**Background**

Builders of welding cells for vehicle frames and farm machinery need a six-axis arc-welding robot arm with a hollow wrist. Their seams lie on all sides of long workpieces, and torch cables that hang outside an arm catch on the clamps. The arm is sold without control cabinet, torch and wire feeder. About 1,500 are needed a year.

**Goals**

- Reach of 2010 mm from the vertical axis to the wrist centre.
- Payload of 10 kg, its centre of mass up to 200 mm from the wrist centre and 90 mm off the last axis, plus a 10 kg wire feeder near the elbow.
- Travel: ±180° about the vertical, 230° at the shoulder, 220° at the elbow; in the wrist ±135° roll, 200° bend, ±190° twist.
- Speed: 170°/s on the three main axes, 360°/s in roll and bend, 540°/s in twist.
- Return to a taught point within ±0.1 mm.
- Cables that wear are replaced on site. A new encoder battery goes in without loss of position.

**Constraints**

- Mass up to 320 kg.
- Supply from the existing cabinet: 200 V three-phase, 2 kVA.
- Floor plates in the cells have four M16 anchors on a 335 mm square.
- Existing torches need a 50 mm clear way through forearm and tool flange, a 62 mm pilot and eight M4 threads on a 56 mm circle.
- Welding current (350 A at 60% duty), gas and feeder signals pass from the base to the feeder.
- Spatter, grinding dust and dripping water must not reach live parts.
- ISO 10218-1 applies. Every axis holds its pose without power, and the main axes have hard stops that bear the drives' peak torque.
- The maker has machining, sheet-metal, welding, paint and assembly shops. Suppliers provide castings, forgings, mouldings, extrusions, gear cutting, heat treatment, drives and electrical parts.

The designer's answer:

**1. What each axis has to hold**

I estimate the moving masses as lower arm 34 kg, elbow 31, forearm 18 and wrist 3. The worst pose is the arm stretched out level.

- Shoulder (L): (34×0.38 + 31×0.86 + 18×1.46 + 3×1.88 + 10×2.06 + 10×0.70) × 9.81 ≈ 970 N m. A 2 kW motor gives 12.7 × 121 = 1537 N m before losses. The reducer's 1225 N m is the limit.
- Elbow (U): (31×0.10 + 18×0.70 + 3×1.12 + 10×1.30) × 9.81 ≈ 310 N m. When the arm tilts so that the feeder hangs forward too, that adds up to 10 × 0.35 × 9.81 ≈ 34 N m. The reducer bears 412 N m.
- Vertical axis (S): no weight to hold, but an inertia of about 156 kg m² (the same masses times their radii squared). The 2200 N m peak gives 14 rad/s², so 197°/s takes about a quarter of a second, leaving out the rotor's inertia.
- Roll (R): 10 × 9.81 × 0.2 ≈ 20 N m, and about 24 with the forearm's own offset, against 33.
- Bend (B): about 21 N m with the wrist's own weight, against 24.
- Twist (T): 10 × 9.81 × 0.09 ≈ 9 N m, against 14.

**2. A plain chain of joints, with no parallel link**

A parallel link would move the elbow's motor and reducer, about 14 kg, down to the shoulder. That saves 14 × 0.76 × 9.81 ≈ 104 N m out of 970. But such a link flattens before 180° of travel, and the elbow needs 220°. So the U motor rides at the elbow, in line with its axis, as the L motor does at the shoulder. The links are 760 and 1082 mm, with the forearm 200 mm above the elbow axis and the shoulder 150 mm forward. Reach is 150 + 760 + √(1082² + 200²) = 2010 mm.

**3. A 50 mm way through the wrist**

The wrist motors could sit behind the elbow and drive through nested tubes. The torch's guide tube is 55 mm outside and the roll shaft 80 mm inside. That leaves 12.5 mm all round for two turning tubes and their bearings. One thin 60 × 78 mm ball bearing alone takes 9 mm, so shaft and roll bearing would have to grow.

Instead, two 150 W motors lie across the root of the forearm's fork, above the torch cable. Toothed belts run down the outside of both beams to the pivot. The price is 1.6 × 0.82 × 9.81 ≈ 13 N m at the elbow. Bend is driven by a flat 80:1 strain-wave reducer in the pivot. Twist goes through a bevel pair and a shaft beside the bore to a hollow spur gear around it: 3 × 2.5 × 6 = 45:1.

The roll motor stands off the axis, above the elbow. It drives the hollow shaft through a 50:1 strain-wave reducer and a spur pair.

**4. Half a turn each way, with cables in the middle**

A motor in line with the S axis would force the cables outside. At the turret's 195 mm radius, half a turn takes up π × 0.195 ≈ 0.6 m of loose cable, out among the spatter. I use a hollow cycloidal reducer and put the motor to one side. A steel tube on the axis carries the cables through a smooth 54 mm PTFE-lined bore. The harness is tied in the base and clamped on the turret, with 700 mm free between: 181° / 0.7 m ≈ 260° per metre.

A fixed stop loses its own width from the full circle. So a lug on the turret pushes a dog that swings 24° to either side, and the axis stops about 1° beyond ±180°.

L and U stop on 30 mm posts in urethane sleeves. At L's peak torque the post takes 3060 / 0.14 = 21.9 kN, centred 25 mm from its socket: about 210 MPa in hardened and tempered 42CrMo4.

**5. Play in the gears**

- **S:** nothing loads the mesh to one side. Both made gears are hobbed in steel that is already tempered, so no quench distorts them. The play that they leave at the joint is (0.08/92 + 0.06/42) / 36.75 = 0.06 mrad, or 0.13 mm at full reach.
- **R:** the pinion is split. Four springs of 176 N at 27.5 mm, times 86/54, keep the mesh closed up to 31 N m.
- **T:** the hollow gear is split. Eight springs of 37 N at 35.6 mm hold up to 10.5 N m.

**6. Links**

Base and turret move little or not at all, so they are iron: stiff, and easily cast round the cable and gear rooms. The castings beyond the shoulder are A356 aluminium, because their weight counts in the 970 N m.

The lower arm stands to one side of the joints, and the S torque twists it. At its waist it is a closed box, but for two core holes, with an 11 mm crown and floor. Toward the two mouths where the harness enters and leaves, the room narrows to a tunnel with thick flanks and floor.

**7. Cables across shoulder and elbow**

The harness runs in a soft 50 mm sheath that bows past each joint. The welding line is kept apart there so that it doesn't heat the harness. 350 A at 60% duty heats like 350 × √0.6 = 271 A, so it has 70 mm². Its last clamp points along the elbow axis, so the line rolls in a wide loop and does not fold.

**Making, at 1,500 a year**

- Base, turret, lower arm, elbow, neck, fork and side covers: sand cast, mostly with 1.5° draft. Seats that align gears or bearings are bored together or in line where they can be.
- Wrist body, cable box and lid: gravity die cast.
- Shafts, gears, pulleys and bearing housings: turned, then hobbed, milled, broached or drilled.
- Brackets, plates and clamps: laser-cut, and bent where needed.
- Gaskets: die-cut foam.
- Bought: motors with brakes and absolute encoders, reducers, bearings, belts, bevel gears, seals, sockets.

**Assembly and service**

1. Press the cable tube into the base and fit its liner and brush. Lower the turret on with its reducer, and bolt it from below.
2. Fit the L reducer and lower arm, then the elbow, built up with its drives on the bench.
3. Slide the guide tube with the wrist harness through the roll shaft. Bolt on the neck, then the fork with the wrist in it.
4. Draw in the main harness and welding line, and clamp them untwisted with S at home.
5. Plug each wrist motor outside its window, push it home and tighten its belt in the plate's slots.
6. Close the covers and grease the joints.

The battery board has two battery sockets, so a new pack is connected before the old one comes off.

**Check against the brief**

- Reach: met, 2010 mm.
- Payload and feeder: the drives hold the load, on estimated masses; bend has the least to spare, 21 of 24 N m. The reducers' moment ratings and the feeder's shelf are to be tested.
- Travel: met. ±180°, 260°, 246°, ±150°, 225° and ±210°, against ±180°, 230°, 220°, ±135°, 200° and ±190°.
- Speed: met by motor speed. 197, 190, 210, 410, 410 and 610°/s, against 170 on the main axes, 360 in roll and bend and 540 in twist; the tightest, S, needs 197 / 6 × 120.75 ≈ 3965 of 4200 rpm.
- Repeatability: to be tested. Gear play alone gives (0.13 + 0.04) / 2 ≈ ±0.085 mm; the reducers' own lost motion comes on top, and must be worked out from their makers' data. The bevel pair keeps 0.03 / 14 / 6 = 0.36 mrad of play at the flange, which is 0.04 mm at a torch tip 100 mm off the axis.
- Mass: about 280 kg by estimate against 320, met.
- Supply: to be tested over a welding cycle. The motors' ratings add up to 4.65 kW, but they don't all work at rating together. Lifting the stretched arm at full speed takes 970 × 3.3 ≈ 3.2 kW at L alone, for a moment. If the cabinet can't buffer that, the controller must slow such lifts.
- Floor, torch way and tool face: met. Four 18 mm holes on a 335 mm square; 50 mm clear; a 62 mm pilot and eight M4 on 56 mm.
- Welding current: missed until the line has a cable that lasts in its bend and twist, as told below. The conductor is sized for the current; heating to be tested.
- Gas and feeder signals: carried by a hose and 14 wires in the main harness, but their life in the twist at S isn't shown. Hose and wires rated for 260° per metre must be chosen.
- Holding without power: met, a brake on every motor. L's holds 19 × 121 ≈ 2300 N m.
- Hard stops: to be tested. After a crash at full speed they are replaced.
- Dust and water: to be tested. The brush in the cable tube stops spatter, not water; drips leave by a hole in the bottom cover. If they wet the sockets on the way, the tube's mouth needs a hood.
- Battery change: met.
- Cables replaced on site: met, with the robot bolted down. If the ties in the base were reached only from under the foot, 280 kg would have to be lifted to change the main harness or welding line. The harness's tie lies 182 mm in from the connector plate's window, the last 70 mm along a way 140 mm wide and 52 mm high; the battery cover, which is off then too, lets in a second hand. The welding line's tie lies 96 mm behind a window of 150 × 44 mm in the front of the base, under a steel cover with a foam gasket; the line's slack loop is drawn out there first. A cord pulls the new cables up the tube. The wrist harness needs the fork taken off.
- ISO 10218-1: to be assessed.

The weakest spots are the cables and the lower arm. The welding line flexes tighter at the elbow than such cable usually likes, and its loop swings out to the right. Broken strands would run hot at 350 A, so before release it needs a 70 mm² cable made for constant motion, both in that bend and in the twist at S, 260° per metre as for the harness. If none bends so tightly, the loop must be wider, and swings out further. The arm's mouths see an estimated 48 MPa at S's peak torque, still to be tested. It reverses with every start and stop, so the casting's fatigue strength must be set against it first. The model doesn't have that change yet: its welding line still runs in the tight loop, with no cable for constant motion chosen.

design.py (build123d, millimetres) builds the pieces and their assembly, and ends with product, the parts list, where each made piece names the folder of its shop programs. Its other words: bodies: what moves as one, the first standing still; joins: how the copies of a body hold; joints: a tree, each at 0 in the pose drawn; stops: copies that meet at the end of a range; couples: gears, screws, belts and cables; followers: pushed along until they touch; springs: their two ends; order: each copy with the way it comes from, and how far; show: about six seconds of the product at work; stands: false if it is held, hung or bolted down; mounted: what a wall, door or bench holds; pushed: stays until it is moved on; yearly: how many are made in a year; spec: the ratings, loads, sizes and flows of such a product; drives: what moves each axis; tools: tool points with their payload; harnesses: wires and cables with their ends, holds and runs, cut to length; tolerances: datums, sizes and fits that matter, by piece. Part 1 of 5:

FILE: design.py
"""Six-axis arc-welding arm with a hollow wrist: 2010 mm reach, 10 kg payload."""

import functools
import math
from typing import NamedTuple

from build123d import *


# ---------------------------------------------------------------- how sizes are given

def top(z, x=0, y=0):
    return Plane((x, y, z), (1, 0, 0), (0, 0, 1))


def under(z, x=0, y=0):
    return Plane((x, y, z), (1, 0, 0), (0, 0, -1))


def right(y, x=0, z=0):
    return Plane((x, y, z), (1, 0, 0), (0, -1, 0))


def left(y, x=0, z=0):
    return Plane((x, y, z), (1, 0, 0), (0, 1, 0))


def front(x, y=0, z=0):
    return Plane((x, y, z), (0, 1, 0), (1, 0, 0))


def rear(x, y=0, z=0):
    return Plane((x, y, z), (0, -1, 0), (-1, 0, 0))


def turn(plane, angle):
    """The plane, turned about its own normal."""
    return Plane(plane.location * Rot(0, 0, angle))


def polar(radius, angle, centre=(0, 0)):
    return (centre[0] + radius * math.cos(math.radians(angle)), centre[1] + radius * math.sin(math.radians(angle)))


def ring(diameter, count, start=0):
    """Spots evenly spaced on a bolt circle."""
    return tuple(polar(diameter / 2, start + 360 * k / count) for k in range(count))


def clusters(diameter, count, each, step, start=0):
    """Spots on a bolt circle, in evenly spaced groups."""
    return tuple(polar(diameter / 2, start + 360 * k / count + step * (i - (each - 1) / 2)) for k in range(count) for i in range(each))


def grid(xs, ys):
    return tuple((x, y) for x in xs for y in ys)


def flipped(spots):
    """The same spots, seen from the other side."""
    return tuple((x, -y) for x, y in spots)


def rounded(x0, y0, x1, y1, r):
    """Outlines are circles (x, y, r), anticlockwise, joined by tangents; a negative r is a hollow. This one is a rectangle."""
    return ((x0 + r, y0 + r, r), (x1 - r, y0 + r, r), (x1 - r, y1 - r, r), (x0 + r, y1 - r, r))


class Thread(NamedTuple):
    pitch: float
    drill: float
    clear: float
    head: float
    key: float
    counterbore: float


G18 = 9.73  # G 1/8 pipe thread
THREAD = {
    3: Thread(0.5, 2.5, 3.4, 5.5, 2.5, 6.5), 4: Thread(0.7, 3.3, 4.5, 7, 3, 8), 5: Thread(0.8, 4.2, 5.5, 8.5, 4, 10),
    6: Thread(1, 5, 6.6, 10, 5, 11), 8: Thread(1.25, 6.8, 9, 13, 6, 15), 10: Thread(1.5, 8.5, 11, 16, 8, 18),
    12: Thread(1.75, 10.2, 13.5, 18, 10, 20), 16: Thread(2, 14, 17.5, 24, 14, 26), G18: Thread(0.907, 8.8, 10, 14, 5, 16),
}


class Bolts(NamedTuple):
    """A set of screws. The plane is the mouth of the tapped holes; grip is what lies between it and the heads."""
    size: float
    length: float
    grip: float
    spots: tuple
    plane: Plane = Plane.XY

    @property
    def tapped(self):
        return self.length - self.grip + 2 * THREAD[self.size].pitch

    @property
    def drilled(self):
        return self.tapped + 3 * THREAD[self.size].pitch


class Steps(NamedTuple):
    """A turned shape: (diameter, length) from z = 0 upward, outside and inside; diameter 0 is solid."""
    outside: tuple
    inside: tuple = ()
    chamfer: float = 0.5

    @property
    def length(self):
        return sum(length for _, length in self.outside)

    def z(self, step):
        """Where that outside step begins."""
        return sum(length for _, length in self.outside[:step])


class Gear(NamedTuple):
    module: float
    teeth: int
    thinned: float = 0  # off each tooth, where the usual share of the module doesn't suit

    @property
    def radius(self):
        return self.module * self.teeth / 2

    @property
    def tip(self):
        return self.module * (self.teeth + 2)

    @property
    def backlash(self):
        return self.thinned or 0.06 * self.module


class Springs(NamedTuple):
    """The coil springs of a split gear, which lie half in each face; a setting pin holds the halves in line until they mesh."""
    count: int
    radius: float
    start: float
    diameter: float
    wire: float
    coils: int
    free: float
    fitted: float
    across: tuple
    corner: float
    pin: float
    pin_spot: tuple

    @property
    def room(self):
        return rounded(-self.fitted / 2, self.across[0], self.free - self.fitted / 2, self.across[1], self.corner)

    @property
    def deep(self):
        return self.diameter / 2 + 0.2


class Cycloid(NamedTuple):
    """A two-stage cycloidal reducer. z = 0 is the seat of its case; the output face is at z = high."""
    flange: float
    thick: float
    pilot: float
    sunk: float
    carrier: float
    bore: float
    high: float
    sun: Gear
    crank: Gear
    face: float
    pins: int

    @property
    def ratio(self):
        return 1 + self.pins * self.crank.teeth / self.sun.teeth


class Servo(NamedTuple):
    """A servomotor with brake and encoder. z = 0 is its flange; the shaft points to -z."""
    square: float
    length: float
    pilot: float
    pilot_high: float
    circle: float
    shaft: float
    shaft_long: float
    flange: float
    key: float
    key_long: float


# ---------------------------------------------------------------- sizes

SHOULDER = (150, 505)
LOWER_ARM, ELBOW_RISE, FOREARM, WRIST = 760, 200, 1082, 100
TORCH_BORE = 50
POSE = {"S": 22, "L": -34.5, "U": -14.5, "R": 0, "B": -90, "T": 0}
RANGE = {"S": (-180, 180), "L": (-105, 155), "U": (-86, 160), "R": (-150, 150), "B": (-135, 90), "T": (-210, 210)}
SPEED = {"S": 197, "L": 190, "U": 210, "R": 410, "B": 410, "T": 610}

DRAFT = 1.5  # degrees on castings
STOCK, LIGHT_STOCK = 3, 2  # on cast faces that are machined; on those of thin shells
FIT, CLOSE_FIT = 0.04, 0.015  # off a pilot's diameter; off the ground pilot of a motor or a main reducer
MID_H7 = 0.02  # over the nominal size of a large seat: the middle of its tolerance
PRESS = 0.01  # interference of a bearing's one tight ring, half of it on a small ground journal; the other ring slides
BOND = 0.04  # play of an outer ring that is set in retaining compound
SLIP = 0.03  # a dowel's play in the piece that comes off
NIP = 0.2  # stays open behind what clamps a bearing's ring
LEAD_IN = 0.8
CENTRE = ((0, 0),)
HOME_HOLE = (4, 7)  # one on each side of a joint: a two-pin gauge enters both at its home position

# Bought drives; their sizes are those of the 100C, 125N and 42N classes
GROUND, HOBBED = 0.02, 0.04  # off a tooth: of the reducers' ground crank gears; of a gear that is hobbed last and not quenched
S_UNIT = Cycloid(250, 24, 210, 14, 160, 75, 48, Gear(1.75, 48, HOBBED), Gear(1.75, 33, GROUND), 10, 52)
L_UNIT = Cycloid(221, 24, 186, 14, 160, 32, 55, Gear(1.25, 18), Gear(1.25, 54, GROUND), 10, 40)
U_UNIT = Cycloid(159, 20, 136, 12, 118, 26, 45, Gear(1, 17), Gear(1, 51, GROUND), 8, 40)
CRANK_GAP, CRANK_PIN = 2, (16, 22)  # between carrier and crank gears; the cranks' journals
S_CRANKS, L_CRANKS, U_CRANKS = 30, -16, 90  # where the first crank of each reducer stands
CRANK_MOUTH = (30, 4)  # in the output face; old grease leaves past a crank to a plug in the arm or the base
S_MOTOR = Servo(130, 180, 110, 6, 145, 24, 40, 12, 8, 24)
L_MOTOR = S_MOTOR._replace(length=200)
U_MOTOR = S_MOTOR._replace(length=165)
R_MOTOR = Servo(60, 110, 50, 3, 70, 14, 30, 6, 5, 18)
WRIST_MOTOR = Servo(40, 128, 30, 2.5, 46, 8, 25, 5, 3, 14)
MOTOR_SEAT = ((S_MOTOR.pilot, 7), (55, 19), (48, 28))  # (diameter, depth): pilot, lip seal, passage
S_MOTOR_SEAT = ((S_MOTOR.pilot, 7), (80, 19), (70, 38))
CARRIER_SEAT, CARRIER_PLAY = 4, 0.06  # depth and oversize of the recess that centres a reducer's output; no mesh depends on it

# Base
FOOT, FOOT_HIGH, FOOT_CORNER, ANCHORS, ANCHOR_HOLE, ANCHOR_SPOT = 375, 24, 16, 335, 18, 32  # four M16 anchors
ANCHOR_SPOTS = grid((-ANCHORS / 2, ANCHORS / 2), (-ANCHORS / 2, ANCHORS / 2))
LOCATING_HOLE, LOCATING_SPOTS = 12, ((170, -128), (170, 128))
DRUM_R, DRUM_HIGH, DRUM_WALL = 194, 160, 18
BASE_PARTING, BASE_FLOOR, DECK = 5, 20, (74, 94)
DECK_PLUGS = Bolts(8, 10, 0, grid((-36, 36), (-100, 100)), top(DECK[1]))  # their holes hold the base on the mill
WELL_DRAIN, WELL_DRAIN_AT = (8, 36), Plane(Rot(0, 0, 70) * front(DRUM_R - 2, 0, DECK[1] + 3.5).location)  # lets water out of the reducer's well
BOX_REAR, BOX_HALF, BOX_HIGH, BOX_WALL, BOX_FRAME = -302, 147, 146, 13, 24
BOX_WINDOW = rounded(-116, 28, 116, 120, 14)
# Closed-cell EPDM gaskets lie in a rebate round each window, and are squeezed 30% when the plate meets the casting
GASKET_WIDE, GASKET_THICK, GASKET_SEAT = 5, 2, 1.4
S_OUTPUT_Z = 96
BASE_HATCH, BOTTOM_RECESS = 230, (272, 8)
DECK_PAD_Z = DECK[0] - 2
BATTERY_AT = left(BOX_HALF + 1, -234, 82)
BATTERY_WINDOW, BATTERY_LID = rounded(-42, -39, 42, 39, 4), rounded(-57, -47, 57, 47, 8)
# Through a window in the front the welding line's tie is reached with the robot bolted down; floor and deck take the cover's screws
FRONT_AT, FRONT_PAD = front(DRUM_R + 2), rounded(-96, -2, 96, 92, 9)
FRONT_WINDOW, FRONT_LID = rounded(-75, 26, 75, 70, 10), rounded(-94, 5, 94, 91, 8)
STOP_AT = top(BOX_HIGH + 2, -286)  # pivot of the stop dog
STOP_BLOCK, STOP_BLOCK_HIGH = rounded(-14, -61, 34, 61, 5), 60
DOG, DOG_THICK, DOG_SWING, DOG_PIN, DOG_PIN_DEEP = ((0, 0, 14), (52, 0, 6)), 40, 24, (16, 70), 20
DOG_PIN_ROOM = DOG_PIN[1] - DOG_PIN_DEEP + 1  # the block's blind hole keeps the pin in
DOG_PAD, DOG_PAD_X = (26, 10, 38), 23  # urethane, on each wall of the block's slot
DOG_FLANK, DOG_WALL = DOG_SWING - math.degrees(math.asin((DOG[0][2] - DOG[1][2]) / DOG[1][0])), DOG[0][2] + DOG_PAD[1]
NAMEPLATE, NAMEPLATE_AT = (62, 56, 0.5), (-174, 60)
S_OUTPUT_BOLTS = Bolts(12, 45, S_OUTPUT_Z - DECK_PAD_Z, clusters(132, 3, 3, 24, S_CRANKS + 60), under(S_OUTPUT_Z))
BOTTOM_BOLTS = Bolts(5, 8, 2, ring(252, 6, 30), under(BOTTOM_RECESS[1]))
BOTTOM_DRAIN = 4  # lets out what drips down the cable tube
HARNESS_SPAN = 60
# The main harness is tied behind the cable tube; the welding line is tied in front of it, and runs round the room in a service loop
BASE_CLAMP_BOLTS, LINE_CLAMP_BOLTS = BASE_CLAMPS = tuple(
    Bolts(6, 12, 2, grid((-HARNESS_SPAN / 2, HARNESS_SPAN / 2), (0,)), turn(under(54, *polar(radius, angle)), 270 - angle)) for radius, angle in ((98, 180), (94, 30)))
PLATE_BOLTS = Bolts(6, 16, 5, grid((-130, -44, 44, 130), (17, 132)), rear(BOX_REAR))
BATTERY_BOLTS = Bolts(4, 8, 2, grid((-52, 52), (-36, 36)), BATTERY_AT)
FRONT_BOLTS = Bolts(5, 12, 3, grid((-86, 0, 86), (13, 83)), FRONT_AT)
STOP_BOLTS, STOP_ROOF = Bolts(16, 65, 43, grid((18,), (-45, 45)), STOP_AT), BOX_FRAME + 4
S_OUTLET, S_OUTLET_Y = Bolts(G18, 8, 0, CENTRE, left(DRUM_R - 3, 0, sum(DECK) / 2)), S_UNIT.sun.radius + S_UNIT.crank.radius
S_OUTLET_DEEP, S_OUTLET_DROP = S_OUTLET.plane.origin.Y - S_OUTLET_Y, S_OUTPUT_Z - S_OUTLET.plane.origin.Z + 5
EARTH_BAR, EARTH_WAYS, EARTH_PITCH, EARTH_PAD = (76, 9, 9), 8, 7, rounded(-42, -8, 42, 8, 6)
EARTH_BAR_BOLTS = Bolts(4, 20, EARTH_BAR[2], grid((-33, 33), (0,)), rear(-212, 0, 106))
EARTH_THREAD = Bolts(8, 12, 0, CENTRE, top(FOOT_HIGH - 2, 132, 172))  # for the cell's earth strap
BASE_HOME = left(DRUM_R - 4, 0, 148)

# Turret, about the S axis
TUB_R, TUB_BOTTOM, TUB_WALL, TUB_FLOOR = 195, 164, 13, 180
TUB = ((0, 0, TUB_R), (70, -144, 60))
TUB_RIM = Plane(Pos(0, 0, 270) * Rot(-10, -6, 0))  # the wall is higher on the cable side and at the front
BRIM, BRIM_HIGH = ((26, -5, 197),), 28
STRIKER = ((208, 0, 20), (238, 0, 9))  # the lug that meets the stop dog
S_SEAT_Z = S_OUTPUT_Z + S_UNIT.high
S_CASE_R, S_CASE_TOP, S_ROOM = 132, 230, (202, 207)
# No weight takes up the play of S: its gears are hobbed in steel tempered to 30 HRC, for 0.2 arcmin at the joint; the shop has no gear grinder
S_WHEEL, S_PINION = Gear(2, 92, HOBBED), Gear(2, 28, HOBBED)
S_MOTOR_AT, S_MOTOR_PAD = top(245, 0, S_WHEEL.radius + S_PINION.radius), rounded(-58.5, -58.5, 58.5, 58.5, 7)
CHEEK = ((166, 200, 20), (312, 285, -120), (*SHOULDER, 143), (-20, 350, -70), (70, 200, 20))
CHEEK_Y = (-12, 44)
CHEEK_WEB = ((70, 215, 10), (50, 470, 42), (-20, 400, 24), (-90, 385, -42), (-90, 320, 20), (-110, 215, 10))
CHEEK_WEB_Y = (35, 47)
CHEEK_WINDOW = ((140, 268, 26),)  # for the motor leads
GUSSET_AT, GUSSET = Plane((184, 30, 0), (-0.5, 0.866, 0), (0.866, 0.5, 0)), ((6, 200, 6), (118, 200, 6), (118, 245, 6), (190, 410, -170), (8, 415, 8))
CHEEK_LUG = ((203, 600, 6), (202, 654, 6), (142, 654, 6), (141, 600, 6))
L_SEAT = right(-15, *SHOULDER)
L_MOTOR_AT = left(75, *SHOULDER)
MOTOR_BOSS = ((-50, -50, 20), (50, -50, 20), (80, 0, 14), (50, 50, 20), (-50, 50, 20))
L_STOP_R, U_STOP_R, U_DOG_R = 140, 110, 100
L_POST_AT = right(L_SEAT.origin.Y, *polar(L_STOP_R, 252, SHOULDER))
S_CASE_BOLTS = Bolts(10, 40, S_UNIT.thick, ring(233, 14), under(S_SEAT_Z))
L_CASE_BOLTS = Bolts(10, 40, L_UNIT.thick, ring(204, 16), L_SEAT)
S_MOTOR_BOLTS = Bolts(8, 25, S_MOTOR.flange, ring(S_MOTOR.circle, 4, 45), S_MOTOR_AT)
L_MOTOR_BOLTS = S_MOTOR_BOLTS._replace(plane=L_MOTOR_AT)
POST_SEAT = (30, 36)  # a stop post stands this deep in its casting, so that its screw bears no bending
STOP_POST = Steps(((POST_SEAT[0] - 0.1, 79),), ((9, 68), (15, 11)), LEAD_IN)
BUFFER = Steps(((56, 43),), ((POST_SEAT[0], 43),), 1)
L_POST_BOLT = Bolts(8, 80, STOP_POST.inside[0][1], CENTRE, L_POST_AT.offset(-POST_SEAT[1]))
TURRET_PAD_Z = S_CASE_TOP + 2
TURRET_CLAMP_BOLTS = Bolts(6, 12, 2, BASE_CLAMP_BOLTS.spots, turn(top(TURRET_PAD_Z, -58, -122), 70))
CONDUIT_FOOT = turn(right(L_SEAT.origin.Y, 72, 275), 62)  # x is the way the conduit leaves
CONDUIT_PAD = rounded(42, -14, 67, 37, 8)  # left as cast; its screws lie just above the tub's rim
CONDUIT_FOOT_BOLTS = Bolts(6, 16, 5, grid((57,), (-2, 26)), CONDUIT_FOOT)
LINE_SPAN = 70
TURRET_LINE_BOLTS = Bolts(6, 12, 2, grid((-LINE_SPAN / 2, LINE_SPAN / 2), (0,)), turn(top(284, -160, -56), 15))
S_PLUGS = Bolts(G18, 8, 0, ((-80, -8), (20, -80)), top(S_CASE_TOP - 1))
L_INLET = Bolts(G18, 8, 0, ((80, 0),), L_MOTOR_AT)
LIFT_AT, LUG_Y = (178, 636), 46  # two M12 swivel rings lift the folded robot by the cheek's lug
LIFT_THREADS = tuple(Bolts(12, 18, 0, CENTRE, plane) for plane in (right(L_SEAT.origin.Y, *LIFT_AT), left(LUG_Y, *LIFT_AT)))
TUB_BOLT = Bolts(10, 12, 0, CENTRE, Plane(Rot(0, 0, -124) * front(TUB_R, 0, 250).location))  # closes a thread for the user's cable clamp
TURRET_HOMES = (left(TUB_R, 0, 173), top(660, SHOULDER[0], -4))

# Lower arm: z along it from the L axis, x forward
ARM = ((0, 0, 126), (476, 335, -450), (408, 530, -380), (0, LOWER_ARM, 85), (-280, 700, -200), (-48, 545, 60), (-407, 130, -300))
ARM_SEAT_Y = L_SEAT.origin.Y - L_UNIT.high
ARM_PARTING, ARM_HUB_Y, ARM_CROWN_Y, ARM_WAIST_Y, ARM_EDGE, ARM_WALL = -102, -120, -192, -88, 14, 11
ARM_OUTER = ((-150, ARM_HUB_Y), (112, ARM_HUB_Y), (250, ARM_CROWN_Y), (520, ARM_CROWN_Y), (668, ARM_HUB_Y), (870, ARM_HUB_Y))  # (z, y)
ARM_INNER = ((-150, -72), (135, -72), (260, ARM_WAIST_Y), (540, ARM_WAIST_Y), (660, -72), (870, -72))
# The S torque twists the arm: toward each mouth its room narrows to a tunnel for the conduit, so that thick flanks and floor stand in for the open crown
ARM_ROOF_Y, ARM_FLOOR_Y, MOUTH_FLOOR_Y, MOUTH_EDGE = ARM_CROWN_Y + ARM_WALL, ARM_WAIST_Y - ARM_WALL, -114, 10
ARM_ROOM = ((205, -67, -6, -116, 28), (244, -69, -6, -115, 28), (264, -90, 14, -112, 9), (320, -94, 15, ARM_FLOOR_Y, 9), (385, -94, 13, ARM_FLOOR_Y, 9),
            (448, -94, 13, ARM_FLOOR_Y, 9), (504, -90, 14, -112, 9), (520, -69, -6, -115, 28), (568, -68, -6, -116, 28))  # (z, x0, x1, y of the floor, corner)
ARM_CORE_HOLES = tuple(((-40, z, 22),) for z in (335, 435))  # for the core's prints
CONDUIT_X, CONDUIT_Y, CONDUIT, CONDUIT_WAY = -38, -153, 50, 60
L_OUTPUT_BOLTS = Bolts(10, 55, 38, clusters(136, 3, 5, 20, L_CRANKS + 60), right(ARM_SEAT_Y))
U_OUTPUT_BOLTS = Bolts(10, 55, 38, clusters(94, 3, 3, 30, U_CRANKS + 60), right(ARM_SEAT_Y, 0, LOWER_ARM))
ARM_PLUGS = Bolts(G18, 8, 0, (polar(57, L_CRANKS), polar(34, U_CRANKS, (0, LOWER_ARM))), right(ARM_HUB_Y + 1))
OUTPUT_WASHER, WASHER_SEAT = (10.5, 20, 2), 21
ARM_DOGS = ((0, L_STOP_R, 36, 67, 127, -22), (LOWER_ARM, U_DOG_R, 30, 229, 292, -42))  # (z of the axis, radius, width, from and to angle, y of the top)
ARM_HOMES = (top(L_STOP_R + 16, 0, -33), under(LOWER_ARM - U_DOG_R - 13.5, 0, -52))
ARM_CLAMP_Z = (276, 492)  # the yokes' screw holes pass both walls, to hold the arm on the gantry
ARM_MOUTHS = tuple(((CONDUIT_X + 4, z0, 33), (CONDUIT_X + 2, z1, 32)) for z0, z1 in ((160, 208), (620, 566)))

# Elbow housing: about the U axis, x along the forearm
U_SEAT = right(ARM_SEAT_Y + U_UNIT.high)
U_MOTOR_AT = left(60)
U_HUB_R = 108
ELBOW_WEB = ((0, 0, U_HUB_R), (262, 124, 20), (262, 170, 20), (180, 170, 20), (112, 142, -44))
ELBOW_WEB_Y = (-22, 36)
ELBOW_POCKET = ((128, 14, 10), (212, 98, 8), (134, 82, 8))
GEAR_CASE_X, GEAR_CASE_R, LOBE_R, LOBE_END, LOBE_ANGLE = (156, 282), 85, 56, 246, 45
R_WHEEL, R_PINION, R_UNIT_RATIO = Gear(1.5, 86), Gear(1.5, 54), 50
LOBE = polar(R_WHEEL.radius + R_PINION.radius, LOBE_ANGLE, (0, ELBOW_RISE))
GEAR_ROOM_X = (176, 255)
R_BEARING = (110, 145, 15)  # crossed rollers
R_FRONT = front(GEAR_CASE_X[1], 0, ELBOW_RISE)
R_REAR = turn(rear(GEAR_CASE_X[0], 0, ELBOW_RISE), -LOBE_ANGLE)
R_DRIVE = turn(rear(GEAR_CASE_X[0], *LOBE), -LOBE_ANGLE)
R_FRONT_SEAT, R_REAR_SEAT, R_DRIVE_SEAT = ((R_BEARING[1] + MID_H7, R_BEARING[2] + 2), (136, 28)), ((100, 15), (92, 21)), ((86, 21),)
REAR_PADS = ((R_REAR, 126), (R_DRIVE, 110))
BOX_PAD, BOX_PAD_Y = rounded(166, 158, 274, 242, 14), -88
U_CASE_BOLTS = Bolts(6, 35, U_UNIT.thick, ring(147, 16, 180 / 16), U_SEAT)  # the grease inlet passes between two of them
U_MOTOR_BOLTS = Bolts(8, 30, U_MOTOR.flange, S_MOTOR_BOLTS.spots, U_MOTOR_AT)
U_POST_SPOT, U_POST_BOSS = polar(U_STOP_R, 45), 32
U_POST_AT = right(U_SEAT.origin.Y, *U_POST_SPOT)
U_POST_BOLT = L_POST_BOLT._replace(plane=U_POST_AT.offset(-POST_SEAT[1]))
BRACKET_BOLTS = Bolts(8, 20, 6, tuple(polar(95, a) for a in (88, 112, 136)), U_SEAT)
R_CAP_BOLTS = Bolts(5, 20, 10, ring(157, 10, 18), R_FRONT)
R_PLATE_BOLTS = Bolts(5, 20, 12, ring(100, 4, 45), R_DRIVE)
GUIDE_BOLTS = Bolts(4, 16, 8, ring(112, 4, 45), R_REAR)
CABLE_BOX_BOLTS = Bolts(6, 16, 6, grid((190, 250), (174, 226)), right(BOX_PAD_Y))
U_INLET = Bolts(G18, 8, 0, CENTRE, rear(2 - U_HUB_R, -5))
R_PLUGS = Bolts(G18, 8, 0, tuple(polar(30, LOBE_ANGLE + a) for a in (-35, 35)), front(LOBE_END - 1, *LOBE))
ELBOW_HOME = under(-U_HUB_R, 0, -6)

# Cable box on the elbow housing
CABLE_BOX = ((176, 162, 30), (254, 162, 30), (242, 226, 42), (176, 238, 30))
CABLE_BOX_WALL, CABLE_BOX_EDGE, CABLE_LID_DEEP, CABLE_LID_EDGE = 5, 8, 42, 24
SNOUT = Plane((139, CONDUIT_Y, 122), (0, 1, 0), (polar(1, 38)[0], 0, polar(1, 38)[1]))  # where the conduit enters
SNOUT_D, SNOUT_BORE, SNOUT_LONG = 78, 68, 62
GROMMET_AT, GROMMET_HOLE = front(146, CONDUIT_Y, 218), 34
LID_BOLTS = Bolts(5, 30, 20, ((180, 259), (274, 212), (246, 141)), right(CONDUIT_Y))

# Forearm: x along the R axis, from above the U axis
NECK_X, NECK_FLANGE, COLLAR = (316, 718), 15, 146
NECK_HALF, NECK_WALL, NECK_TOP = 50, 7, 70
NECK_BELLY = (-70, -71, -65, -56, -52, -51, -51, -51, -50, -50, -55, -69)  # at even steps from flange to flange
NECK_FRONT = ((0, 0, 74), (56, 42, 17), (0, 34, 40), (-56, 42, 17))
FORK_PILOT = 104
NECK_REAR_SEAT, NECK_FRONT_SEAT = (96, 4), (FORK_PILOT + MID_H7, 4)
NECK_BOLTS = Bolts(6, 25, NECK_FLANGE, clusters(132, 2, 4, 20), front(NECK_X[0]))
FORK_BOLTS = Bolts(6, 25, NECK_FLANGE, grid((-61, 61), (-24, -2, 20, 42)), rear(NECK_X[1]))
NECK_DOWEL, FORK_DOWEL = polar(66, -52), (44, -48)  # (y, z)
FORK_THROAT = (810, -52, -60)
FORK_NOSE = ((1030, -146, -102), (FOREARM, 0, 52), (1062, 252, -200), (800, -203, 300))
FORK = ((722, -66, 8), FORK_THROAT, *FORK_NOSE, (728, 83, 14))
COVER = ((733, 12, 14), (765, 12, 14), FORK_THROAT, *FORK_NOSE[1:], (733, 83, 14))
FORK_HALF, FORK_GAP, FORK_ROOT, FORK_CROTCH, FORK_RIM = 80, 64, 737, 891, 11
PIVOT_Y, BELT_FLOOR, PAD_Y = 62, 71, 69  # inner faces at the pivot, floor of the belt rooms, and its machined pads
CHIN = ((84, 0), (40, -82), (84, -82))  # what is taken off each lower corner
MOTOR_ROOM, MOTOR_Z = ((745, 40, 8), (876, 40, 8), (876, 72, 8), (820, 82, 8), (745, 82, 8)), 55
TORCH_WAY = 26  # roof of the channel under the motors
BELT_PITCH, BELT_WIDE, BELT_Y, BELT_TAKE_UP = 5, 9, 78.5, 3  # HTD 5M
B_PULLEYS, T_PULLEYS, B_BELT, T_BELT = (20, 20), (14, 42), 565, 740


def motor_x(length, teeth):
    """Where a wrist motor stands when its belt is taut."""
    straight = length - BELT_PITCH * sum(teeth) / 2
    step = BELT_PITCH * (teeth[1] - teeth[0]) / math.pi
    centres = (straight + math.sqrt(straight ** 2 - 2 * step ** 2)) / 4
    return FOREARM - math.sqrt(centres ** 2 - MOTOR_Z ** 2)


B_MOTOR_AT = right(-PAD_Y, motor_x(B_BELT, B_PULLEYS), MOTOR_Z)
T_MOTOR_AT = left(PAD_Y, motor_x(T_BELT, T_PULLEYS), MOTOR_Z)
MOTOR_PLATE, MOTOR_PLATE_THICK = ((-43, -13, 8), (14, -13, 8), (30, 0, 8), (14, 13, 8), (-43, 13, 8)), 4
MOTOR_WINDOW = rounded(-36, -21.5, 22, 21.5, 4)
PLUG_WINDOWS = (rounded(740, 33, 798, 78, 8), rounded(832, 36, 874, 72, 8))  # right and left
B_PLATE_BOLTS = Bolts(4, 10, MOTOR_PLATE_THICK, ((-43, -12), (-43, 12), (30, 0)), B_MOTOR_AT)
T_PLATE_BOLTS = B_PLATE_BOLTS._replace(plane=T_MOTOR_AT)
COVER_DEEP, COVER_WALL, COVER_EDGE, COVER_INSET, COVER_SEAT, COVER_BOSS = 25, 4, 6, 1.2, 8, 13.8
COVER_SPOTS = ((727, 20), (727, 84), (790, 90), (790, 12), (915, 72), (880, 2), (985, 56), (965, -17),
               *(polar(45, a, (FOREARM, 0)) for a in (80, 0, -80)))
RIGHT_COVER_BOLTS = Bolts(4, 16, COVER_SEAT, COVER_SPOTS, right(-FORK_HALF))
LEFT_COVER_BOLTS = Bolts(4, 16, COVER_SEAT, flipped(COVER_SPOTS), left(FORK_HALF))
PIVOT_BEARING = (60, 78, 10)
PIVOT_SEAT = ((PIVOT_BEARING[1] + 2 * BOND, 12),)  # the reducer locates the wrist; this bearing finds its own place before it is bonded
BEND_PILOT, GUIDE_BUSH_SEAT, LEAD_HOLE = 36, ((60, 16), (TORCH_BORE + 1, 26)), (16, 41)
FORK_HOME = top(50, FOREARM, -70)

# Wrist: about the B axis, x along the T axis
EAR_GAP, BEND_DRUM, BEND_SEAT, EAR, EAR_Y = 27, 96, right(-48), 66, 61
WRIST_RING, WRIST_RING_X, WRIST_LUG, WRIST_LUG_Z = 116, (38, 64), rounded(46, -7.5, 63, 7.5, 3), (52, 72)
B_UNIT_RATIO, BEND_POCKET = 80, (70, 14)
# The twist mesh has 0.15 of backlash, so its centres may close by 0.2 through fits and quench; the split wheel's springs take up the play
T_WHEEL, T_PINION, BEVEL_PINION, BEVEL_WHEEL, BEVEL_FACE = Gear(0.8, 102, 0.11), Gear(0.8, 17, 0.04), Gear(0.8, 14, 0.015), Gear(0.8, 35, 0.015), 5
SIDE_Y = T_WHEEL.radius + T_PINION.radius
BEVEL_ROOM = (42, 31)
WRIST_FACE = front(WRIST_RING_X[1])
WRIST_SEAT, SIDE_SEAT = ((86, 13), (78, 19), (54, 28)), ((16, 13), (13.97, 41), (11, 48))  # 14 R7, for a drawn cup in light metal
B_CASE_BOLTS = Bolts(4, 16, 8, ring(82, 8, 22.5), BEND_SEAT)
B_OUTPUT_BOLTS = Bolts(4, 20, 10, ring(54, 12, 15), right(-PIVOT_Y, FOREARM))
TRUNNION_BOLTS = Bolts(4, 20, 10, ring(51, 6, 30), left(EAR_Y))
TWIST_BOLTS = Bolts(4, 30, 21, ring(101, 6, 30), WRIST_FACE)
TWIST_DOWELS = (polar(50, 60), polar(50, 230))
WRIST_PLUG = Bolts(G18, 8, 0, CENTRE, rear(2 - EAR / 2, SIDE_Y))  # also the way to the bevel wheel's screw
WRIST_VENT = Bolts(6, 6, -1, CENTRE, right(-WRIST_RING / 2 - 0.5, 57))
BEND_PORT_Y, BEND_PORT_DEEP = -36, 14  # grease inlet and vent of the room behind the B reducer
BEND_PORTS = tuple(WRIST_VENT._replace(plane=plane) for plane in (rear(-BEND_DRUM / 2, BEND_PORT_Y), under(-BEND_DRUM / 2, 0, BEND_PORT_Y)))
TOOL_BOLTS = Bolts(4, 6.6, 0, ring(56, 8, 22.5))
TOOL_PIN = (polar(41, 90),)  # at home it stands under the wrist's lug
WRIST_HOME = top(BEND_DRUM / 2, 0, -40)

# Turned pieces of the main axes
CABLE_TUBE_D, CABLE_TUBE_Z = 65, 74
CABLE_TUBE = Steps(((CABLE_TUBE_D + 0.06, 18), (69, 4), (CABLE_TUBE_D, 136)), ((58, 158),), 1)
S_OUTPUT_SEAT = ((S_UNIT.carrier + CARRIER_PLAY, CARRIER_SEAT), (70, CARRIER_SEAT + 4), (CABLE_TUBE_D, 30))
CENTRE_BEARING, TUBE_SEAL, CENTRE_GEAR_Z = (75, 95, 10), (CABLE_TUBE_D, 80, 8), 148
CENTRE_GEAR = Steps(((CENTRE_BEARING[0] + PRESS, 10), (78, 1), (S_UNIT.sun.tip, 12), (78, 17), (S_WHEEL.tip, 16), (80, 2),
                     (CENTRE_BEARING[0] + PRESS, 10)), ((67, 68),))
L_CASE_SEAT, U_CASE_SEAT = (((unit.pilot + MID_H7, unit.sunk + 2),) for unit in (L_UNIT, U_UNIT))
# The 6815's outer ring finds its own height in its seat before it is bonded; behind it the shoulder is relieved for the inner ring
S_CASE_SEAT = ((S_UNIT.pilot + MID_H7, 30), (CENTRE_BEARING[1] + BOND, 72.5), (90, 73), (TUBE_SEAL[1], 81), (68, 88))
INPUT_GAP, INPUT_SEAL, S_INPUT_SEAL = 8, (40, 55, 8), (62, 80, 8)
INPUT_BORE = ((31, 4), (S_MOTOR.shaft, S_MOTOR.shaft_long - INPUT_GAP - 4))  # the groove lets the keyway run out
KEYWAY_TOP = S_MOTOR.shaft / 2 + 3.3  # DIN 6885, 8 x 7
S_INPUT = Steps(((S_PINION.tip, 18), (50, 17), (S_INPUT_SEAL[0], 15)), ((6.6, 18), *INPUT_BORE))
L_INPUT = Steps(((L_UNIT.sun.tip, 12), (19, 20), (INPUT_SEAL[0], 35)), ((6.6, 35), *INPUT_BORE))
U_INPUT = Steps(((U_UNIT.sun.tip, 10), (14, 20), (INPUT_SEAL[0], 34)), ((6.6, 32), *INPUT_BORE))
S_INPUT_BOLT, L_INPUT_BOLT, U_INPUT_BOLT = (Bolts(6, length, steps.inside[0][1], CENTRE, under(-S_MOTOR.shaft_long))
                                            for length, steps in ((30, S_INPUT), (45, L_INPUT), (45, U_INPUT)))
O_RING, O_GROOVE = 2, (1.55, 2.8)  # cord; depth and width of its groove

ROLL_SHAFT_X, ROLL_GEAR_X, ROLL_PINION_X, ROLL_BORE = 160, 196, 203, 80
ROLL_SHAFT = Steps(((85 - FIT, 48 + NIP), (109, 57 - NIP), (R_BEARING[0], 15), (120, 20), (COLLAR, 16), (NECK_REAR_SEAT[0] - FIT, 3)), ((ROLL_BORE, 159),), LEAD_IN)
ROLL_GEAR = Steps(((118, 10), (R_WHEEL.tip, 20), (120, 39)), ((85, 12), (110, 57)))
ROLL_CAP = Steps(((R_BEARING[1] - FIT, 2 + NIP), (2 * GEAR_CASE_R, 16 - NIP)), ((134, 3), (124, 7), (140, 8)), LEAD_IN)
ROLL_SHAFT_HOME, ROLL_CAP_HOME = front(COLLAR / 2, 0, ROLL_SHAFT.z(4) + 8), front(GEAR_CASE_R, 0, 10)
ROLL_SEALS = ((120, 140, 7), (85, 100, 9))
# The pinion is split: four springs turn its loose half against the back flanks, so that the mesh has no play up to 30 N m at the joint
SPLIT_BOSS, SPLIT_WIDE = 40, 7
ROLL_PINION = Steps(((54, 3), (R_PINION.tip, 13), (SPLIT_BOSS - 0.02, SPLIT_WIDE + NIP)), ((44, 2), (12, 21 + NIP)))
SPLIT_PINION = Steps(((R_PINION.tip, SPLIT_WIDE),), ((SPLIT_BOSS, SPLIT_WIDE),))
SPLIT_TURN = math.degrees((R_WHEEL.backlash + R_PINION.backlash) / R_PINION.radius)
SPLIT_DISC = (52, 2)
R_SPRINGS = Springs(count=4, radius=27.5, start=0, diameter=8, wire=1.6, coils=8, free=23.5, fitted=18, across=(-6, 6), corner=2.3,
                    pin=4, pin_spot=polar(30, 45))  # the pin leaves by a grease port
ROLL_PLATE, ROLL_PLATE_FLAT = Steps(((R_DRIVE_SEAT[0][0] - FIT, 4), (112, 12)), ((48, 4), (38, 8), (R_MOTOR.pilot, 4))), 46
R_UNIT_CASE = Steps(((48 - FIT, 3), (79, 20), (60, 20)), ((38, 33), (44.2, 10)))
R_UNIT_OUTPUT, R_WAVE_GAP = Steps(((37.9, 28), (44 - FIT, 15)), ((36, 28), (0, 15)), 0.2), 6
R_UNIT_WAVE = Steps(((26, 11), (35.8, 28)), ((R_MOTOR.shaft, R_MOTOR.shaft_long - R_WAVE_GAP), (5.5, 6), (10, 9)))
R_WAVE_BOLT = Bolts(5, 16, R_UNIT_WAVE.inside[1][1], CENTRE, under(-R_MOTOR.shaft_long))
GUIDE_CAP, GUIDE_CAP_FLAT = Steps(((R_REAR_SEAT[0][0] - 0.2, 3), (122, 8), (84, 48)), ((76, 19), (55.2, 40)), 1), 57
GUIDE_TUBE, GUIDE_TUBE_X, GUIDE_TUBE_MOUTH = (55, TORCH_BORE), (64, 729), 1.2
GUIDE_BUSH = Steps(((GUIDE_BUSH_SEAT[0][0] + 0.08, 15),), ((55.3, 15),))
LEAD_BUSH = Steps(((LEAD_HOLE[0] + 1, 20),), ((9.6, 20),))  # pushed in from the motor room
LEAD_R, LEAD_RING, LEAD_RING_X = 32.5, Steps(((ROLL_BORE - 1, 16),), ((GUIDE_TUBE[0] + 0.1, 16),), 1), 322
LEAD_RING_SET = Bolts(5, 10, -2, CENTRE, front(LEAD_RING.outside[0][0] / 2, 0, LEAD_RING.length / 2))
# The grooves of cap and ring are open toward the tube: both slide over it with the wrist leads already in them
GUIDE_LEAD_AT, GUIDE_LEAD = Plane(Rot(0, 0, 90 + LOBE_ANGLE) * Pos(LEAD_R, 0)), ((-12, 0, 5.4), (0, 0, 5.4))
GUIDE_TUBE_BOLT = Bolts(6, 16, 0, CENTRE, front(42, 0, 44))
GUIDE_TUBE_AT = under(GEAR_CASE_X[0] + GUIDE_CAP.z(1) - GUIDE_TUBE_X[0])
GUIDE_TUBE_HOLE = front(GUIDE_TUBE[0] / 2, 0, GUIDE_TUBE_AT.origin.Z - GUIDE_TUBE_BOLT.plane.origin.Z)
ROLL_GEAR_BOLTS = Bolts(6, 20, 12 + NIP, ring(97, 8), under(ROLL_SHAFT.z(1)))
R_MOTOR_BOLTS = Bolts(5, 16, R_MOTOR.flange, ring(R_MOTOR.circle, 4, 45), top(ROLL_PLATE.length))
R_UNIT_BOLTS = Bolts(4, 30, 20, ring(71, 6), under(0))
R_PINION_BOLTS = Bolts(5, 30, ROLL_PINION.inside[1][1] + SPLIT_DISC[1], ring(30, 6), top(R_UNIT_OUTPUT.length))

B_UNIT_CASE = Steps(((BEND_POCKET[0] - FIT, 12), (92, 8)), ((50, 13), (66.2, 7)))
B_UNIT_OUTPUT, B_UNIT_WAVE = Steps(((66, 13),), ((14, 6), (BEND_PILOT, 7))), Steps(((49.8, 11),))
BALL_6900, BALL_606, NEEDLE = (10, 22, 6), (6, 17, 6), (10, 14, 12)
# Each input shaft slides into two bearings; an end screw clamps their inner rings, the spacers and the keyed pulley to its collar
# The inboard outer ring is pressed in and locates the shaft; the outboard one slides in its seat, and a wave washer behind it preloads the pair
INPUT_SHAFT, INPUT_COLLAR, BEARING_GAP = BALL_6900[0] - PRESS / 2, 13, 7
WAVE_WASHER, WAVES, WAVE_FREE, WAVE_FITTED = (17, 21.7, 0.3), 3, 2.8, 1.6
BEARING_PAIR = ((BALL_6900[1] - PRESS, BALL_6900[2]), (19, BEARING_GAP - WAVE_FITTED), (BALL_6900[1] + CLOSE_FIT, BALL_6900[2] + WAVE_FITTED))
BEARING_SPACER, PULLEY_SPACER = (Steps(((INPUT_COLLAR, long),), ((10.1, long),), 0.2) for long in (BEARING_GAP, 2))
BEARING_STEP = BALL_6900[2] + BEARING_SPACER.length
PULLEY_Y, PULLEY_LONG, PULLEY_GROOVE = 78, 16, (3.2, 2.2)
PULLEY_SET = Bolts(3, 5, -1, CENTRE, left(10, 0, 13.3))  # only keeps a motor pulley in its place on the key
PULLEY_KEY, KEY_Y, KEY_FLOOR, KEY_ROOM = (3, 8), 89.2, 3.2, 1.4  # DIN 6885 A, 3 x 3 x 8
END_WASHER, SHIM = Steps(((15, 1.25),), ((4.3, 1.25),), 0.1), 0.3  # shims are picked to set both bevel gears
BEND_HOUSING, BEND_HOUSING_Y = Steps(((BEND_PILOT - CLOSE_FIT, 12), (63, 3), (30, 4)), BEARING_PAIR, 0.3), -57
BEND_SHAFT, BEND_SHAFT_Y, BEND_FLAT = Steps(((9.99, 6), (INPUT_COLLAR, 9), (INPUT_SHAFT, 36.7)), ((4.5, 51.7),), 0.3), -42, 4
B_WAVE_Y, PULLEY_END = -37, PULLEY_Y + PULLEY_LONG + END_WASHER.length
DRAW_BOLT = Bolts(4, 60, PULLEY_END + BEND_SHAFT_Y, CENTRE, top(B_WAVE_Y - BEND_SHAFT_Y))  # through the shaft, into the wave generator
TRUNNION = Steps(((BEVEL_ROOM[0] - FIT, 4), (PIVOT_BEARING[0], 10), (65, 4), (30, 8)), ((36, 7), *BEARING_PAIR), 0.3)
BEVEL_SEAT_Y, BEVEL_END_Y = EAR_Y - TRUNNION.z(1) + TRUNNION.inside[0][1], BEND_SHAFT.length - BEND_SHAFT_Y
TWIST_PULLEY_BOLT = Bolts(4, 12, PULLEY_END - BEVEL_END_Y, CENTRE, top(BEVEL_END_Y - SIDE_Y))
BEVEL_HUB_X, SIDE_SHAFT_X, SIDE_FLAT = (4, 17), 4.3, 3.2
SIDE_SHAFT = Steps(((7.99, 13), (NEEDLE[0], 34.2), (T_PINION.tip, 11.5), (8, 1), (BALL_606[0] + PRESS / 2, BALL_606[2])), (), 0.3)
BEVEL_BOLT = Bolts(4, 10, SIDE_SHAFT_X - BEVEL_HUB_X[0] + END_WASHER.length, CENTRE, under(0))
TWIST_BEARING, TWIST_SEALS = (70, 86, 8), ((75, 87, 5), (70, 78, 5))
# The twist gear is split: eight springs of 37 N turn its loose half against the back flanks, so that the mesh has no play up to 10.5 N m at the flange
TWIST_HUB, TWIST_SPIGOT, TWIST_SPLIT_WIDE, TWIST_GEAR_X = 67.5, 3, 3.5, 45.5
TWIST_GEAR = Steps(((70, 6), (T_WHEEL.tip, 8)), ((TORCH_BORE, 11), (TWIST_HUB, TWIST_SPIGOT)))
SPLIT_GEAR = Steps(((T_WHEEL.tip, TWIST_SPLIT_WIDE),), ((TWIST_HUB, TWIST_SPLIT_WIDE),), 0.2)
# The spacer centres both halves on the flange's pilot, and clamps the bearing
TWIST_SPACER = Steps(((TWIST_HUB - FIT, TWIST_SPIGOT + TWIST_SPLIT_WIDE + NIP), (75, 9 - NIP)), ((TORCH_BORE, 12.5 - NIP), (70, 3 + NIP)), 0.3)
TWIST_SPLIT_TURN = math.degrees((T_WHEEL.backlash + T_PINION.backlash) / T_WHEEL.radius)
T_SPRINGS = Springs(count=8, radius=35.6, start=22.5, diameter=3.5, wire=0.7, coils=9, free=13, fitted=10, across=(-3.1, 2.25), corner=1.15,
                    pin=2, pin_spot=polar(36.5, 90))  # the pin is drawn to the rear once the gear is bolted on
T_LOOSE_ROOMS = T_SPRINGS._replace(start=T_SPRINGS.start - TWIST_SPLIT_TURN)
TWIST_HOUSING = Steps(((WRIST_RING, 17),), ((76, 8), (TWIST_BEARING[1], 9)))
TWIST_CAP = Steps(((TWIST_BEARING[1] - FIT, 1 + NIP), (WRIST_RING, 8 - NIP)), ((81, 4), (87, 5)))
TOOL_FLANGE = Steps(((70 - FIT, 3), (TWIST_BEARING[0], 8), (75, 10), (90, 6), (62 - FIT, 4)), ((TORCH_BORE, 31),))
TWIST_GEAR_BOLTS, TWIST_GEAR_BOLTS_AT = Bolts(4, 25, 19, ring(60, 8), under(0)), under(WRIST - TOOL_FLANGE.length - TWIST_GEAR_X)
WRIST_MOTOR_BOLTS = Bolts(4, 10, WRIST_MOTOR.flange, ring(WRIST_MOTOR.circle, 2, 45), under(0))


class Strip(NamedTuple):
    """Bent flat stock: the corners (x, z) of its underside; it is as wide to each side of y = 0."""
    path: tuple
    thick: float
    wide: float


def saddle(span, bore, wide, high=None):
    x, high = span / 2 + 8, high or bore
    return Strip(((-x, 0), (-bore / 2, 0), (-bore / 2, high), (bore / 2, high), (bore / 2, 0), (x, 0)), 2, wide)


# Sheet pieces and cable fittings
HARNESS_D, LINE_D = 22, 15
HARNESS_CUSHION, LINE_CUSHION, CUSHION_LIP = 32, 24, 5  # split rubber blocks under the saddles, flared at both ends
TURRET_SADDLE, LINE_SADDLE = saddle(HARNESS_SPAN, HARNESS_CUSHION, 20), saddle(LINE_SPAN, LINE_CUSHION, 28)
TIE_PAD, TUBE_BUSH = (15, 50, 2), (54, 25, 5)  # rubber under each tie; bore, length and mouth radius of the cable tube's bushes
# Between the bushes lie a PTFE liner and a brush against spatter: one smooth bore, in which the bundles turn and slide freely
BRUSH_RING, BRUSH_TUFTS, BRISTLES = Steps(((CABLE_TUBE.inside[0][0] + 0.1, 6),), ((55, 6),), 0.3), 36, 1.5
LINER_Z, LINER_LONG = CABLE_TUBE_Z + TUBE_BUSH[1], CABLE_TUBE.length - 2 * TUBE_BUSH[1] - BRUSH_RING.length
TUBE_LINER = Steps(((57.5, LINER_LONG),), ((TUBE_BUSH[0], LINER_LONG),), 0)
BRUSH_PARTING = ((13, 7, 14), (-5, -16, 7))  # where the bundles push the bristles aside
SLIDE_SLEEVE, TUBE_HARNESS_Y, TUBE_LINE_Y = 26, -10, 14  # bore of the harness's loose sleeve; where the fitter leads each bundle
# A grommet shuts the cable box; each bundle has a way (diameter, y) of its own size
GROMMET = Steps(((GROMMET_HOLE + 6, 2), (GROMMET_HOLE + 0.6, CABLE_BOX_WALL + 0.5), (GROMMET_HOLE + 6, 2)))
GROMMET_WAYS = ((16, -6), (10, 9))
TIE_PLATE, TIE_PITCH, TIE_AT = ((-HARNESS_SPAN / 2, 0, 9), (HARNESS_SPAN / 2, 0, 9), (24, 28, 6), (-24, 28, 6)), 21, 22
TIE_SLOTS = tuple(((x, TIE_AT - 3, 2.5), (x, TIE_AT + 3, 2.5)) for x in (-TIE_PITCH / 2, TIE_PITCH / 2))
LINE_Y = ARM_CROWN_Y - LINE_CUSHION / 2
YOKE_HALF, YOKE_THICK, YOKE_R = LINE_SPAN / 2 + 7, 12, CONDUIT / 2  # holds the conduit inside the lower arm
YOKE = (*rounded(-YOKE_HALF, -64, YOKE_HALF, 0, 2)[:3], (YOKE_R + 2, -2, 2), (0, ARM_CROWN_Y + ARM_WALL - CONDUIT_Y, -YOKE_R), (-YOKE_R - 2, -2, 2),
        (2 - YOKE_HALF, -2, 2))
YOKE_BOLTS = Bolts(6, 25, ARM_WALL + LINE_SADDLE.thick, TURRET_LINE_BOLTS.spots)
CONDUIT_REACH = CONDUIT_FOOT.origin.Y - CONDUIT_Y
CONDUIT_BRACKET = Strip(((-66, 0), (0, 0), (0, CONDUIT_REACH)), CONDUIT_FOOT_BOLTS.grip, 74)
CONNECTOR_PLATE = rounded(-142, 8, 142, 143, 8)
SOCKET_SPOTS, SOCKET_FLANGE, SOCKET_CUT = ((-72, 75), (-6, 75)), rounded(-21.5, -56.5, 21.5, 56.5, 4), rounded(-17.5, -41, 17.5, 41, 3)
SOCKET_HOLES = grid((-16, 16), (-51.5, 51.5))  # housing size 16B: cut-out 82 x 35, holes on 103 x 32
SOCKET_PINS, SOCKET_EARTH = grid(range(-12, 13, 8), range(-27, 28, 6)), (0, -35)  # the earth contact makes first and breaks last

SOCKET_BOLTS = Bolts(4, 8, 4, tuple((x + dx, y + dy) for x, y in SOCKET_SPOTS for dx, dy in SOCKET_HOLES), rear(BOX_REAR - PLATE_BOLTS.grip))
USER_HOLE, GAS_HOLE, WELD_HOLE = 20, 14, 24
USER_IN, GAS_IN, WELD_IN = (48, 98), (94, 84), (50, 52)
FITTING_THREAD, FITTING_PITCH, NUT_FLATS = 18, 1.5, {14: 21, 20: 30, 24: 36}
FITTINGS = {USER_HOLE: (26, 21, 12), GAS_HOLE: (19, 14, 12), WELD_HOLE: (38, 30, 10)}  # collar; diameter and length of the nose
CONDUIT_NUT = Steps(((66, 5),), ((CONDUIT_WAY, 5),), 0.3)
CONDUIT_HOLDER = Steps(((66, 14), (CONDUIT_WAY, 18)), ((CONDUIT, 32),))
CONDUIT_INSERT = Steps(((CONDUIT + 0.4, 8),), ((18, 8),), 1)  # grips the wires where they leave the conduit
EARTH_WASHER = (5.3, 10, 0.6)
EARTH_BOLT = Bolts(5, 6, 1 + EARTH_WASHER[2], ((104, 46),), front(BOX_REAR))
BOARD, BOARD_AT, STANDOFF, STANDOFF_HOLE = (64, 38, 1.6), (0, -18), 8, 4.2
BOARD_BOLTS = Bolts(3, 6, BOARD[2], grid((-27.5, 27.5), (-14.5, 14.5)))
BATTERY, BATTERY_Y = (51, 29, 15), 21
PACK_BOLTS = BOARD_BOLTS._replace(spots=grid((-31, 31), (BATTERY_Y - BOARD_AT[1],)))
FEEDER_PLATE = ((-142, 98, 18), (-69, 67, 11), (0, 0, -83), (4, 96, 11), (75, 138, 12), (75, 162, 12), (32, 200, 12), (-122, 200, 12))
FEEDER_WINDOW = ((-86, 128, 14), (-12, 140, 14), (-74, 150, 14))
FEEDER_FACE = U_SEAT.offset(BRACKET_BOLTS.grip)
USER_OUT, GAS_OUT = (-140, 100), (-118, 148)
SHELF, SHELF_AT = Strip(((-44, 0), (0, 0), (0, 32)), 6, 152), turn(right(FEEDER_FACE.origin.Y, -58, 224), 90)
SHELF_BOLTS = Bolts(6, 12, SHELF.thick, grid((-30,), (-16, 16, 64)), SHELF_AT)
POST = Steps(((14, 34),), ((6.6, 34),))  # carries the wire feeder
POST_BOLTS = Bolts(6, 40, POST.length, grid((-61, 61), (21,)), front(0))
OUTRIGGER_REACH = FEEDER_FACE.origin.Y - LINE_Y
OUTRIGGER, OUTRIGGER_AT = Strip(((-52, 0), (0, 0), (0, OUTRIGGER_REACH + LINE_SADDLE.wide / 2)), 6, 28), turn(right(FEEDER_FACE.origin.Y, 72, 127), -90)
OUTRIGGER_BOLTS = Bolts(6, 12, OUTRIGGER.thick, grid((-42, -28), (0,)), OUTRIGGER_AT)
# The elbow's saddle points along the U axis, so that the welding line rolls in a wide loop and does not fold
OUTRIGGER_LINE_BOLTS = Bolts(6, 12, 2, TURRET_LINE_BOLTS.spots, rear(-OUTRIGGER.thick, 0, OUTRIGGER_REACH))
OUTRIGGER_HEAD = ((-31, -17, -3), *rounded(-LINE_SADDLE.wide, -43, 0, 43, 3), (-31, 17, -3))  # carries that saddle; x = 0 is the strip's end


# ---------------------------------------------------------------- features

def tangents(circles, inset=0):
    """The arcs of an outline, as (start, middle, end, radius); straight lines join them."""
    circles = [(x, y, r - inset) for x, y, r in circles]
    normals = []
    for (x0, y0, r0), (x1, y1, r1) in zip(circles, circles[1:] + circles[:1]):
        normals.append(math.degrees(math.atan2(y1 - y0, x1 - x0) - math.acos((r0 - r1) / math.hypot(x1 - x0, y1 - y0))))
    arcs = []
    for (x, y, r), a, b in zip(circles, normals[-1:] + normals, normals):
        sweep = (b - a) % 360 if r > 0 else -((a - b) % 360)
        arcs.append((*(polar(r, a + sweep * share, (x, y)) for share in (0, 0.5, 1)), r))
    return arcs


def outline(circles, inset=0):
    """The face inside an outline."""
    if len(circles) == 1:
        (x, y, r), = circles
        return Face(Wire.make_circle(r - inset, top(0, x, y)))
    arcs, edges = tangents(circles, inset), []
    for arc, following in zip(arcs, arcs[1:] + arcs[:1]):
        edges += [Edge.make_three_point_arc(*arc[:3]), Edge.make_line(arc[2], following[0])]
    return Face(Wire(edges))


def disc(diameter, x=0, y=0):
    return ((x, y, diameter / 2),)


def slab(plane, circles, high, edge=0, inset=0, draft=DRAFT):
    """An outline raised from a plane with draft (below it, if high is negative), its far edge rounded."""
    way = plane.z_dir * math.copysign(1, high)
    sketch = plane.location * outline(circles, inset)
    with BuildPart(mode=Mode.PRIVATE) as block:
        extrude(sketch if sketch.normal_at().dot(way) > 0 else -sketch, abs(high), taper=draft)
        if edge:
            fillet(block.faces().sort_by(Axis(plane.origin, way))[-1].edges(), edge)
    return block.part


def both_ways(plane, circles, below, above, edge=0):
    """A slab to each side of a parting plane."""
    with BuildPart(mode=Mode.PRIVATE) as block:
        add(slab(plane, circles, above, edge))
        add(slab(plane, circles, below, edge))
    return block.part


def prism(plane, circles, high, inset=0, mode=Mode.ADD):
    add(slab(plane, circles, high, inset=inset, draft=0), mode=mode)


def blend(builder, radius):
    """Fillets the seam that the last feature made."""
    fillet(builder.edges(Select.NEW), radius)


def spun(points):
    """A solid of revolution about z through (radius, z) points."""
    return Solid.revolve(Face(Wire.make_polygon([(r, 0, z) for r, z in points])), 360, Axis.Z)


def sink(plane, points, spots=CENTRE):
    """Cuts a round shape, given as (radius, z) from its mouth inward, at each spot."""
    cutter = spun([(0, points[0][1]), *points] + ([(0, points[-1][1])] if points[-1][0] else []))
    add([plane.location * Pos(*spot) * cutter for spot in spots], mode=Mode.SUBTRACT)


def bore(plane, diameter, depth, spots=CENTRE, above=0):
    sink(plane, [(diameter / 2, above), (diameter / 2, -depth)], spots)


def seat(plane, steps, spots=CENTRE):
    """A stepped bore, (diameter, depth) from the widest on, with a lead-in at its mouth."""
    points, z = [(steps[0][0] / 2 + LEAD_IN, 0)], -LEAD_IN
    for diameter, depth in steps:
        points += [(diameter / 2, z), (diameter / 2, -depth)]
        z = -depth
    sink(plane, points, spots)


def skim(plane, circles, high=STOCK + 2):
    """Machines a cast face down to the plane."""
    prism(plane, circles, high, mode=Mode.SUBTRACT)
